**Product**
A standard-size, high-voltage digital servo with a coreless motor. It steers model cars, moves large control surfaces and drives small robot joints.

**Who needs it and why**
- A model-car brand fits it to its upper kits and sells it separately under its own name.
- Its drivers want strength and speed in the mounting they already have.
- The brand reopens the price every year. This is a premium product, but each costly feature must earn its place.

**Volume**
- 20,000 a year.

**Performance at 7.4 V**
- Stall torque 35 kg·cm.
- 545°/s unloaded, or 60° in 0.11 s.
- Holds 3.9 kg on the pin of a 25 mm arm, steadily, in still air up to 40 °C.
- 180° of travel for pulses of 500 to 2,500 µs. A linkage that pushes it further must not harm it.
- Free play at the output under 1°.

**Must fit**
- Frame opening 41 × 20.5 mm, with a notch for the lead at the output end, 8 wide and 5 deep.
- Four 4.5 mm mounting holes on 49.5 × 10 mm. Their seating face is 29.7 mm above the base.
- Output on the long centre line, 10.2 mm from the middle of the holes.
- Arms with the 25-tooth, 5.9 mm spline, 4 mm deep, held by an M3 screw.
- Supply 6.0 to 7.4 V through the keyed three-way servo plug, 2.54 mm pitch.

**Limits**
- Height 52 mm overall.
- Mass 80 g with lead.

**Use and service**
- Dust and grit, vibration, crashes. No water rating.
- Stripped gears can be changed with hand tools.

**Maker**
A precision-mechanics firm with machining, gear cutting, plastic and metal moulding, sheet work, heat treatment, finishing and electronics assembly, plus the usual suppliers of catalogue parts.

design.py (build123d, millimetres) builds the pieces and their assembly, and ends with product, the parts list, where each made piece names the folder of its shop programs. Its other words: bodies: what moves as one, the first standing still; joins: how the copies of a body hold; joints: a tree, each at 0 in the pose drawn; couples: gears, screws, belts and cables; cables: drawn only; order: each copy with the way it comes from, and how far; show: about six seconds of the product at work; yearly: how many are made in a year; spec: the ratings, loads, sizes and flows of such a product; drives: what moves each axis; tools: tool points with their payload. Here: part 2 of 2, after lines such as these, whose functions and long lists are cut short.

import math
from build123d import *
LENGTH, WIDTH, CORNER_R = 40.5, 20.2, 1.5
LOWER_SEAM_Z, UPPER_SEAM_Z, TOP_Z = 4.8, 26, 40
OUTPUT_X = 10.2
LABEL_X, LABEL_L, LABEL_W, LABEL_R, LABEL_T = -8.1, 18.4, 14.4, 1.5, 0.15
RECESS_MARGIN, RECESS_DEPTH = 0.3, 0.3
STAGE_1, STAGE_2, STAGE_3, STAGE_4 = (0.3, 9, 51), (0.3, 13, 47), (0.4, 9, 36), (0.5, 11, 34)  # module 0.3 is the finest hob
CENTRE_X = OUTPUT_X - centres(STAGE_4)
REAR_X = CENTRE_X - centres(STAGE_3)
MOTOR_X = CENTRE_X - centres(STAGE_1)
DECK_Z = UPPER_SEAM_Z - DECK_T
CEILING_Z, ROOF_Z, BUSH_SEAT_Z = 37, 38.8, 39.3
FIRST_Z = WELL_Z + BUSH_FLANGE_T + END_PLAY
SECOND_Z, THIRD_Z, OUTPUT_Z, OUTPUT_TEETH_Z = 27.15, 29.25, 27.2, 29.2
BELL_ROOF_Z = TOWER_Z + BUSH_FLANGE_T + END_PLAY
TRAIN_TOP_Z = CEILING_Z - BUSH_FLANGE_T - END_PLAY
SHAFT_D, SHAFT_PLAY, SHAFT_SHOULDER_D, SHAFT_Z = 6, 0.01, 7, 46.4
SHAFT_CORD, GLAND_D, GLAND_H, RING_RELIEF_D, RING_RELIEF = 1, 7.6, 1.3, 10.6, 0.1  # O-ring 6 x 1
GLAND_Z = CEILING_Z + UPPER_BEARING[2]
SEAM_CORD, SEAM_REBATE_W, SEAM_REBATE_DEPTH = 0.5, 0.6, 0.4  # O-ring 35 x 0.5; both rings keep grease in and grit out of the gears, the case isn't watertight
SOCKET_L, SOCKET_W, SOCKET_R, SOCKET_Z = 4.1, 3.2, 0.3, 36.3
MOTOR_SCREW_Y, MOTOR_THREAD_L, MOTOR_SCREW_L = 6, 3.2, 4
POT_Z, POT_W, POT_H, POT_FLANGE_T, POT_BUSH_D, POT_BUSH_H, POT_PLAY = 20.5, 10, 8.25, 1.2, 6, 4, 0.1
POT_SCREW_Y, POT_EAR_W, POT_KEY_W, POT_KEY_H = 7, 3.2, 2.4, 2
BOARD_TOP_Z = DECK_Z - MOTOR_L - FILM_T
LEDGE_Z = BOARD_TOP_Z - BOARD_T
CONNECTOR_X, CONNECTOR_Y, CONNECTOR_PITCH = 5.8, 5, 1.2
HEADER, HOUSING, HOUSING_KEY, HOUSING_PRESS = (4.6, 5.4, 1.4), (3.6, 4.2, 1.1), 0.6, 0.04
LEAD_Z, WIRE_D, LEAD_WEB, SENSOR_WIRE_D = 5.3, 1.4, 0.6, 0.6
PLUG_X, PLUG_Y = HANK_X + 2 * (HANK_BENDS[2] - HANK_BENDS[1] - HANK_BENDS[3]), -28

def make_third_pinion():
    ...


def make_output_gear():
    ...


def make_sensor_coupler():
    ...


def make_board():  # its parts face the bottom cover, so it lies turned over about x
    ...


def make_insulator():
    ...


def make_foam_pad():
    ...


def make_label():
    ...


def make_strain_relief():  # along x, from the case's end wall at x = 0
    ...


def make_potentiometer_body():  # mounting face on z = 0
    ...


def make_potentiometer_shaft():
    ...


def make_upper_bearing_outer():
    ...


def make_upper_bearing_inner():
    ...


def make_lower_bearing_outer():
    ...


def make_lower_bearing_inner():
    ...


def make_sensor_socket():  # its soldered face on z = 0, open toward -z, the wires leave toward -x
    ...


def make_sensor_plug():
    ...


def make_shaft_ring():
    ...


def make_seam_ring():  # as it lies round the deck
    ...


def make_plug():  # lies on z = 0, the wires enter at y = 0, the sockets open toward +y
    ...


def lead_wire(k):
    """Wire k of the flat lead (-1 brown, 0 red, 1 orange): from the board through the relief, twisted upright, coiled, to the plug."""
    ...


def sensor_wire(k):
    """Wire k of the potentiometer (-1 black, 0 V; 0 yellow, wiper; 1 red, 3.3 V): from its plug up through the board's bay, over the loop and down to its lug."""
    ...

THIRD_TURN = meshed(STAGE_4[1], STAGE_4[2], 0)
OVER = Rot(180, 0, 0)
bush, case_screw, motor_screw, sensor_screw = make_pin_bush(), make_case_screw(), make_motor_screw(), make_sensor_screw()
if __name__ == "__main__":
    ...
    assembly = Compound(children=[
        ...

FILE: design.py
        Pos(CENTRE_X, 0, TRAIN_TOP_Z) * Rot(0, 0, THIRD_TURN) * OVER * make_third_pinion(),  # Third pinion-1
        Pos(OUTPUT_X, 0, OUTPUT_Z) * make_output_gear(),  # Output gear-1
        Pos(OUTPUT_X, 0, SOCKET_Z) * Rot(90, 0, 0) * make_sensor_coupler(),  # Sensor coupler-1
        Pos(OUTPUT_X, 0, OUTPUT_Z) * make_lower_bearing_outer(),  # Lower bearing outer-1
        Pos(OUTPUT_X, 0, OUTPUT_Z) * make_lower_bearing_inner(),  # Lower bearing inner-1
        Pos(OUTPUT_X, 0, CEILING_Z) * make_upper_bearing_outer(),  # Upper bearing outer-1
        Pos(OUTPUT_X, 0, CEILING_Z) * make_upper_bearing_inner(),  # Upper bearing inner-1
        Pos(OUTPUT_X, 0, GLAND_Z + GLAND_H / 2) * make_shaft_ring(),  # Shaft ring-1
        Pos(0, 0, UPPER_SEAM_Z - SEAM_REBATE_DEPTH / 2) * make_seam_ring(),  # Seam ring-1
        Pos(OUTPUT_X, 0, POT_Z) * make_potentiometer_body(),  # Potentiometer body-1
        Pos(OUTPUT_X, 0, POT_Z) * make_potentiometer_shaft(),  # Potentiometer shaft-1
        *[Pos(OUTPUT_X, y, POT_Z - POT_FLANGE_T) * OVER * sensor_screw for y in (POT_SCREW_Y, -POT_SCREW_Y)],  # Sensor screw
        Pos(0, 0, BOARD_TOP_Z) * OVER * make_board(),  # Board-1
        Pos(CONNECTOR_X, CONNECTOR_Y, LEDGE_Z) * make_sensor_socket(),  # Sensor socket-1
        Pos(CONNECTOR_X, CONNECTOR_Y, LEDGE_Z - HEADER[2]) * make_sensor_plug(),  # Sensor plug-1
        Pos(MOTOR_X, 0, BOARD_TOP_Z) * make_insulator(),  # Insulator-1
        Pos(OUTPUT_X, 0, BOARD_TOP_Z) * make_foam_pad(),  # Foam pad-1
        Pos(LENGTH / 2, 0, LEAD_Z) * make_strain_relief(),  # Strain relief-1
        Pos(LABEL_X, 0, TOP_Z - RECESS_DEPTH) * make_label(),  # Label-1
        Pos(PLUG_X, PLUG_Y, 0) * make_plug(),  # Plug-1
    ])

MOTOR = "coreless DC motor 17 x 20, shaft 1.5 knurled, 7.4 V, 23500 rpm, stall 21 mN m"
POTENTIOMETER = "servo potentiometer 5k linear, 10 mm, 3 mm shaft with two flats, 220 deg, with three wires"
UPPER, LOWER = "ball bearing MR126 open C3, 6 x 12 x 3, static rating 290 N", "ball bearing 686 open C3, 6 x 13 x 3.5, static rating 440 N"
ARM_R = 25
UP, DOWN = [0, 0, 1], [0, 0, -1]

product = {
    "name": "High-voltage coreless digital servo, standard size, 35 kg-cm",
    "yearly": 20000,
    "pieces": {
        "Top case": {"folder": "top_case", "material": "aluminium 6061-T6", "finish": "#101012 anodised"},  # its two chamfers are bare metal
        "Middle case": {"folder": "middle_case", "material": "aluminium 6063-T6", "finish": "#424349 anodised"},
        "Bottom cover": {"folder": "bottom_cover", "material": "aluminium 6061-T6", "finish": "#101012 anodised"},
        "Gear deck": {"folder": "gear_deck", "material": "aluminium 6061-T6", "finish": "aluminium"},
        "Pin bush": {"folder": "pin_bush", "material": "phosphor bronze", "finish": "bronze"},
        "Deck bush": {"folder": "deck_bush", "material": "phosphor bronze", "finish": "bronze"},
        "Motor pinion": {"folder": "motor_pinion", "material": "brass C360", "finish": "brass"},
        "First wheel": {"folder": "first_wheel", "material": "aluminium 7075-T6", "finish": "#8a8674 anodised"},
        "First pinion": {"folder": "first_pinion", "material": "alloy steel 42CrMo4", "finish": "steel"},
        "Second wheel": {"folder": "second_wheel", "material": "aluminium 7075-T6", "finish": "#8a8674 anodised"},
        "Second pinion": {"folder": "second_pinion", "material": "case-hardening steel 16MnCr5", "finish": "steel"},
        "Third wheel": {"folder": "third_wheel", "material": "case-hardening steel 16MnCr5", "finish": "steel"},
        "Third pinion": {"folder": "third_pinion", "material": "case-hardening steel 16MnCr5", "finish": "steel"},
        "Output gear": {"folder": "output_gear", "material": "case-hardening steel 16MnCr5", "finish": "nickel"},
        "Sensor coupler": {"folder": "sensor_coupler", "material": "acetal (POM)", "finish": "white plastic"},
        "Board": {"folder": "board", "material": "FR4", "finish": "green plastic"},
        "Insulator": {"folder": "insulator", "material": "PET", "finish": "clear"},
        "Foam pad": {"folder": "foam_pad", "material": "foam", "finish": "white foam"},
        "Strain relief": {"folder": "strain_relief", "material": "TPU", "finish": "black rubber"},
        "Label": {"folder": "label", "material": "PET", "finish": "#c8463c plastic"},
        "Motor can": {"bought": MOTOR, "material": "steel", "finish": "nickel", "grams": 15.5,
                      "threads": [{"male": False, "d": 1.6, "pitch": 0.35, "from": [0, y, 0], "to": [0, y, -MOTOR_THREAD_L]} for y in (MOTOR_SCREW_Y, -MOTOR_SCREW_Y)]},
        "Motor rotor": {"bought": MOTOR, "material": "copper coil on a steel shaft", "finish": "copper", "grams": 2.5},
        "Potentiometer body": {"bought": POTENTIOMETER, "material": "PBT-GF30", "finish": "dark blue plastic", "grams": 1.2},
        "Potentiometer shaft": {"bought": POTENTIOMETER, "material": "brass", "finish": "brass", "grams": 0.9},
        "Upper bearing outer": {"bought": UPPER, "material": "bearing steel", "finish": "ground steel", "grams": 0.85},
        "Upper bearing inner": {"bought": UPPER, "material": "bearing steel", "finish": "ground steel", "grams": 0.4},
        "Lower bearing outer": {"bought": LOWER, "material": "bearing steel", "finish": "ground steel", "grams": 1.3},
        "Lower bearing inner": {"bought": LOWER, "material": "bearing steel", "finish": "ground steel", "grams": 0.6},
        "Centre pin": {"bought": "hardened ground pin 2.5 h6 x 15, steel", "material": "hardened steel, 60 HRC", "finish": "ground steel", "grams": 0.57},
        "Sensor socket": {"bought": "board socket JST ACH, BM03B-ACHSS, 3 ways at 1.2 mm, 2 A", "material": "PBT-GF30", "finish": "white plastic", "grams": 0.04},
        "Sensor plug": {"bought": "keyed plug JST ACH, ACHR-03V-S, 3 ways at 1.2 mm, crimped on the wires, 2 A", "material": "PBT-GF30", "finish": "white plastic", "grams": 0.04},
        "Case screw": {"bought": "ISO4762 M2x30"},  # all eight screws go in with threadlocker, which has no join here
        "Motor screw": {"bought": "ISO7045 M1.6x4"},
        "Sensor screw": {"bought": "ISO7045 M1.6x4"},
        "Shaft ring": {"bought": "ORING 6x1"},
        "Seam ring": {"bought": "O-ring 35 x 0.5, NBR", "material": "rubber NBR", "finish": "black rubber", "grams": 0.03},
        "Plug": {"bought": "supply and signal plug, JR type, 3 sockets at 2.54 mm, crimped on the lead, 5 A", "material": "PA6", "finish": "black plastic", "grams": 0.6},
    },
    "bodies": {
        "case": ["Middle case-1"],
        "output": ["Output gear-1", "Sensor coupler-1", "Lower bearing outer-1", "Upper bearing inner-1", "Potentiometer shaft-1"],
        "third gear": ["Third pinion-1", "Third wheel-1"],
        "second gear": ["Second pinion-1", "Second wheel-1"],
        "first gear": ["First pinion-1", "First wheel-1"],
        "rotor": ["Motor rotor-1", "Motor pinion-1"],
    },
    "joins": [  # bushes and motor shaft are knurled; the pinions' teeth key into their wheels
        ["Deck bush-1", "Gear deck-1", "press"], ["Pin bush-1", "Gear deck-1", "press"], ["Centre pin-1", "Deck bush-1", "press"],
        ["Pin bush-2", "Top case-1", "press"], ["Pin bush-3", "Top case-1", "press"],
        ["Upper bearing outer-1", "Top case-1", "press"], ["Lower bearing outer-1", "Output gear-1", "press"],
        ["Sensor coupler-1", "Output gear-1", "press"], ["Motor pinion-1", "Motor rotor-1", "press"],
        ["First pinion-1", "First wheel-1", "press"], ["Second pinion-1", "Second wheel-1", "press"], ["Third pinion-1", "Third wheel-1", "press"],
        ["Board-1", "Motor can-1", "solder"], ["Sensor socket-1", "Board-1", "solder"], ["Sensor plug-1", "Sensor socket-1", "press"], ["Label-1", "Top case-1", "glue"],
    ],
    "joints": [
        {"name": "output", "type": "hinge", "on": "case", "moves": "output", "at": [OUTPUT_X, 0, CEILING_Z], "axis": UP, "range": [-90, 90]},  # 500 to 2500 microseconds; the hard stops lie 15 further each way
        {"name": "third gear", "type": "hinge", "on": "case", "moves": "third gear", "at": [CENTRE_X, 0, THIRD_Z], "axis": UP},
        {"name": "second gear", "type": "hinge", "on": "case", "moves": "second gear", "at": [REAR_X, 0, BELL_ROOF_Z], "axis": UP},
        {"name": "first gear", "type": "hinge", "on": "case", "moves": "first gear", "at": [CENTRE_X, 0, FIRST_Z], "axis": UP},
        {"name": "rotor", "type": "hinge", "on": "case", "moves": "rotor", "at": [MOTOR_X, 0, DECK_Z], "axis": UP},
    ],
    "couples": [
        {"follows": "third gear", "drive": "output", "ratio": -STAGE_4[2] / STAGE_4[1], "between": ["Third pinion-1", "Output gear-1"]},
        {"follows": "second gear", "drive": "third gear", "ratio": -STAGE_3[2] / STAGE_3[1], "between": ["Second pinion-1", "Third wheel-1"]},
        {"follows": "first gear", "drive": "second gear", "ratio": -STAGE_2[2] / STAGE_2[1], "between": ["First pinion-1", "Second wheel-1"]},
        {"follows": "rotor", "drive": "first gear", "ratio": -STAGE_1[2] / STAGE_1[1], "between": ["Motor pinion-1", "First wheel-1"]},
    ],
    # 21 mN m x 253.3 x 0.66 = 3.5 N m at stall; 23500 rpm / 253.3 = 557 degrees a second, or 0.11 s for 60 degrees
    # At stall, with the rims counted, the tooth roots see 770 MPa (third pinion), 650 (second pinion, third wheel, output gear), 550 (first pinion) and 300 (second wheel).
    # The two carburised meshes see 2250 MPa on their flanks at stall and 1180 at the rated torque; they bear 2400 and 1500. The centre pin bends with 720 MPa.
    # The last mesh puts 325 N on the lower bearing and 115 on the upper; a 25 mm arm that pulls the worst way makes that 440 and 370 at stall, 120 and 100 at the rated torque.
    # Backlash at the output: 0.24 degrees in the teeth, under 0.5 with the play of bores and bushes; none between the output and the potentiometer.
    "drives": [{"joint": "output", "by": ["Motor can-1", "Motor rotor-1"], "rated": 0.96, "peak": 3.5, "speed": 545, "brake": False}],
    "tools": [{"on": "Output gear-1", "at": [OUTPUT_X + ARM_R, 0, SHAFT_Z], "payload_kg": 3.9}],  # the working load, 9.8 kg-cm, at the pin of the user's arm, which is left out
    # Supply: 6.0 to 7.4 V, 1.9 A lasting and 7 A for 0.6 s, from the receiver by the plug's red and brown wires to J1; cutting it stops the servo.
    # Logic: 3.3 V, 10 mA, from the regulator U2 to the controller U1, the potentiometer and the thermistor.
    # Motor: bridge Q1 to Q4 with gate driver U3, to its two terminals, which are soldered into the board at M1. It has no holding brake; the bridge slows it by shorting it.
    # Stall: U1 reads the motor's current at the shunt R2. After 0.6 s at 7 A (32 K in the coil) it holds 1.9 A rms, the rated torque, and above 85 C at the thermistor R4 it shorts the motor.
    # Heat: 3.9 W at 1.9 A leave through the cradle into the case, 50 K above the room in still air, with the coil 35 K above that.
    # Potentiometer: three thin wires with 20 of slack, by their plug to the socket J2, the wiper to U1's converter. Command pulse: orange wire, J1, R1, U1.
    "cables": [
        *[{"d": WIRE_D, "finish": finish, "through": lead_wire(k)} for k, finish in ((-1, "#4a2418 plastic"), (0, "#c01e1e plastic"), (1, "#e8841a plastic"))],
        *[{"d": SENSOR_WIRE_D, "finish": finish, "through": sensor_wire(k)} for k, finish in ((-1, "black plastic"), (0, "yellow plastic"), (1, "red plastic"))],
    ],
    "order": [
        {"group": "motor", "steps": [{"put": ["Motor can-1", "Motor rotor-1"]}, {"put": ["Motor pinion-1"], "from": UP, "travel": 4}]},
        {"group": "first gear", "steps": [{"put": ["First wheel-1"]}, {"put": ["First pinion-1"], "from": UP, "travel": 3}]},
        {"group": "second gear", "steps": [{"put": ["Second wheel-1"]}, {"put": ["Second pinion-1"], "from": UP, "travel": 10}]},
        {"group": "third gear", "steps": [{"put": ["Third wheel-1"]}, {"put": ["Third pinion-1"], "from": DOWN, "travel": 4}]},
        {"group": "output", "steps": [
            {"put": ["Output gear-1"]},
            {"put": ["Sensor coupler-1"], "from": DOWN, "travel": 11},
            {"put": ["Lower bearing outer-1", "Lower bearing inner-1"], "from": DOWN, "travel": 5}]},
        {"group": "top", "steps": [
            {"put": ["Top case-1"]},
            {"put": ["Pin bush-2", "Pin bush-3", "Shaft ring-1"], "from": DOWN, "travel": 17},
            {"put": ["Upper bearing outer-1", "Upper bearing inner-1"], "from": DOWN, "travel": 16}]},
        {"group": "deck", "steps": [
            {"put": ["Gear deck-1"]},
            {"put": ["Deck bush-1", "Pin bush-1"], "from": UP, "travel": 10},
            {"put": ["@first gear"], "path": [[0, 0, 1.1], [0, 8, 0], [0, 0, 8]]},
            {"put": ["Centre pin-1"], "from": UP, "travel": 10},
            {"put": ["@motor"], "from": DOWN, "travel": 10},
            {"put": ["Motor screw-1", "Motor screw-2"], "from": UP, "travel": 12},
            {"put": ["Potentiometer body-1", "Potentiometer shaft-1"], "from": DOWN, "travel": 34},
            {"put": ["Sensor screw-1", "Sensor screw-2"], "from": DOWN, "travel": 22}]},
        {"group": "board", "steps": [{"put": ["Board-1"]}, {"put": ["Sensor socket-1"], "from": DOWN, "travel": 3}]},
        {"put": ["Middle case-1"]},
        {"put": ["@deck"], "from": UP, "travel": 26},
        {"put": ["Seam ring-1"], "from": UP, "travel": 15},
        {"put": ["@second gear"], "from": UP, "travel": 13},
        {"put": ["@output"], "from": UP, "travel": 13},
        {"put": ["@third gear"], "from": UP, "travel": 19},
        {"put": ["@top"], "from": UP, "travel": 22},
        {"put": ["Insulator-1", "Foam pad-1"], "from": DOWN, "travel": 18},
        {"put": ["@board"], "from": DOWN, "travel": 5},
        {"put": ["Sensor plug-1"], "from": DOWN, "travel": 4},
        {"put": ["Strain relief-1"], "from": DOWN, "travel": 7},
        {"put": ["Plug-1"], "from": UP, "travel": 10},
        {"put": ["Bottom cover-1"], "from": DOWN, "travel": 8},
        {"put": [f"Case screw-{k}" for k in (1, 2, 3, 4)], "from": DOWN, "travel": 34},
        {"put": ["Label-1"], "from": UP, "travel": 8},
    ],
    "show": [
        {"move": {"output": 90}, "seconds": 1.2},
        {"move": {"output": -90}, "seconds": 2},
        {"move": {"output": 30}, "seconds": 1.2},
        {"move": {"output": -30}, "seconds": 0.8},
        {"move": {"output": 0}, "seconds": 0.8},
    ],
    "spec": {"grams": 75, "volts": 7.4, "size": [None, None, SHAFT_Z], "mates": [["Output gear-1", "M3"]], "loads": [{"joint": "output", "newton_metres": 3.5}]},
}
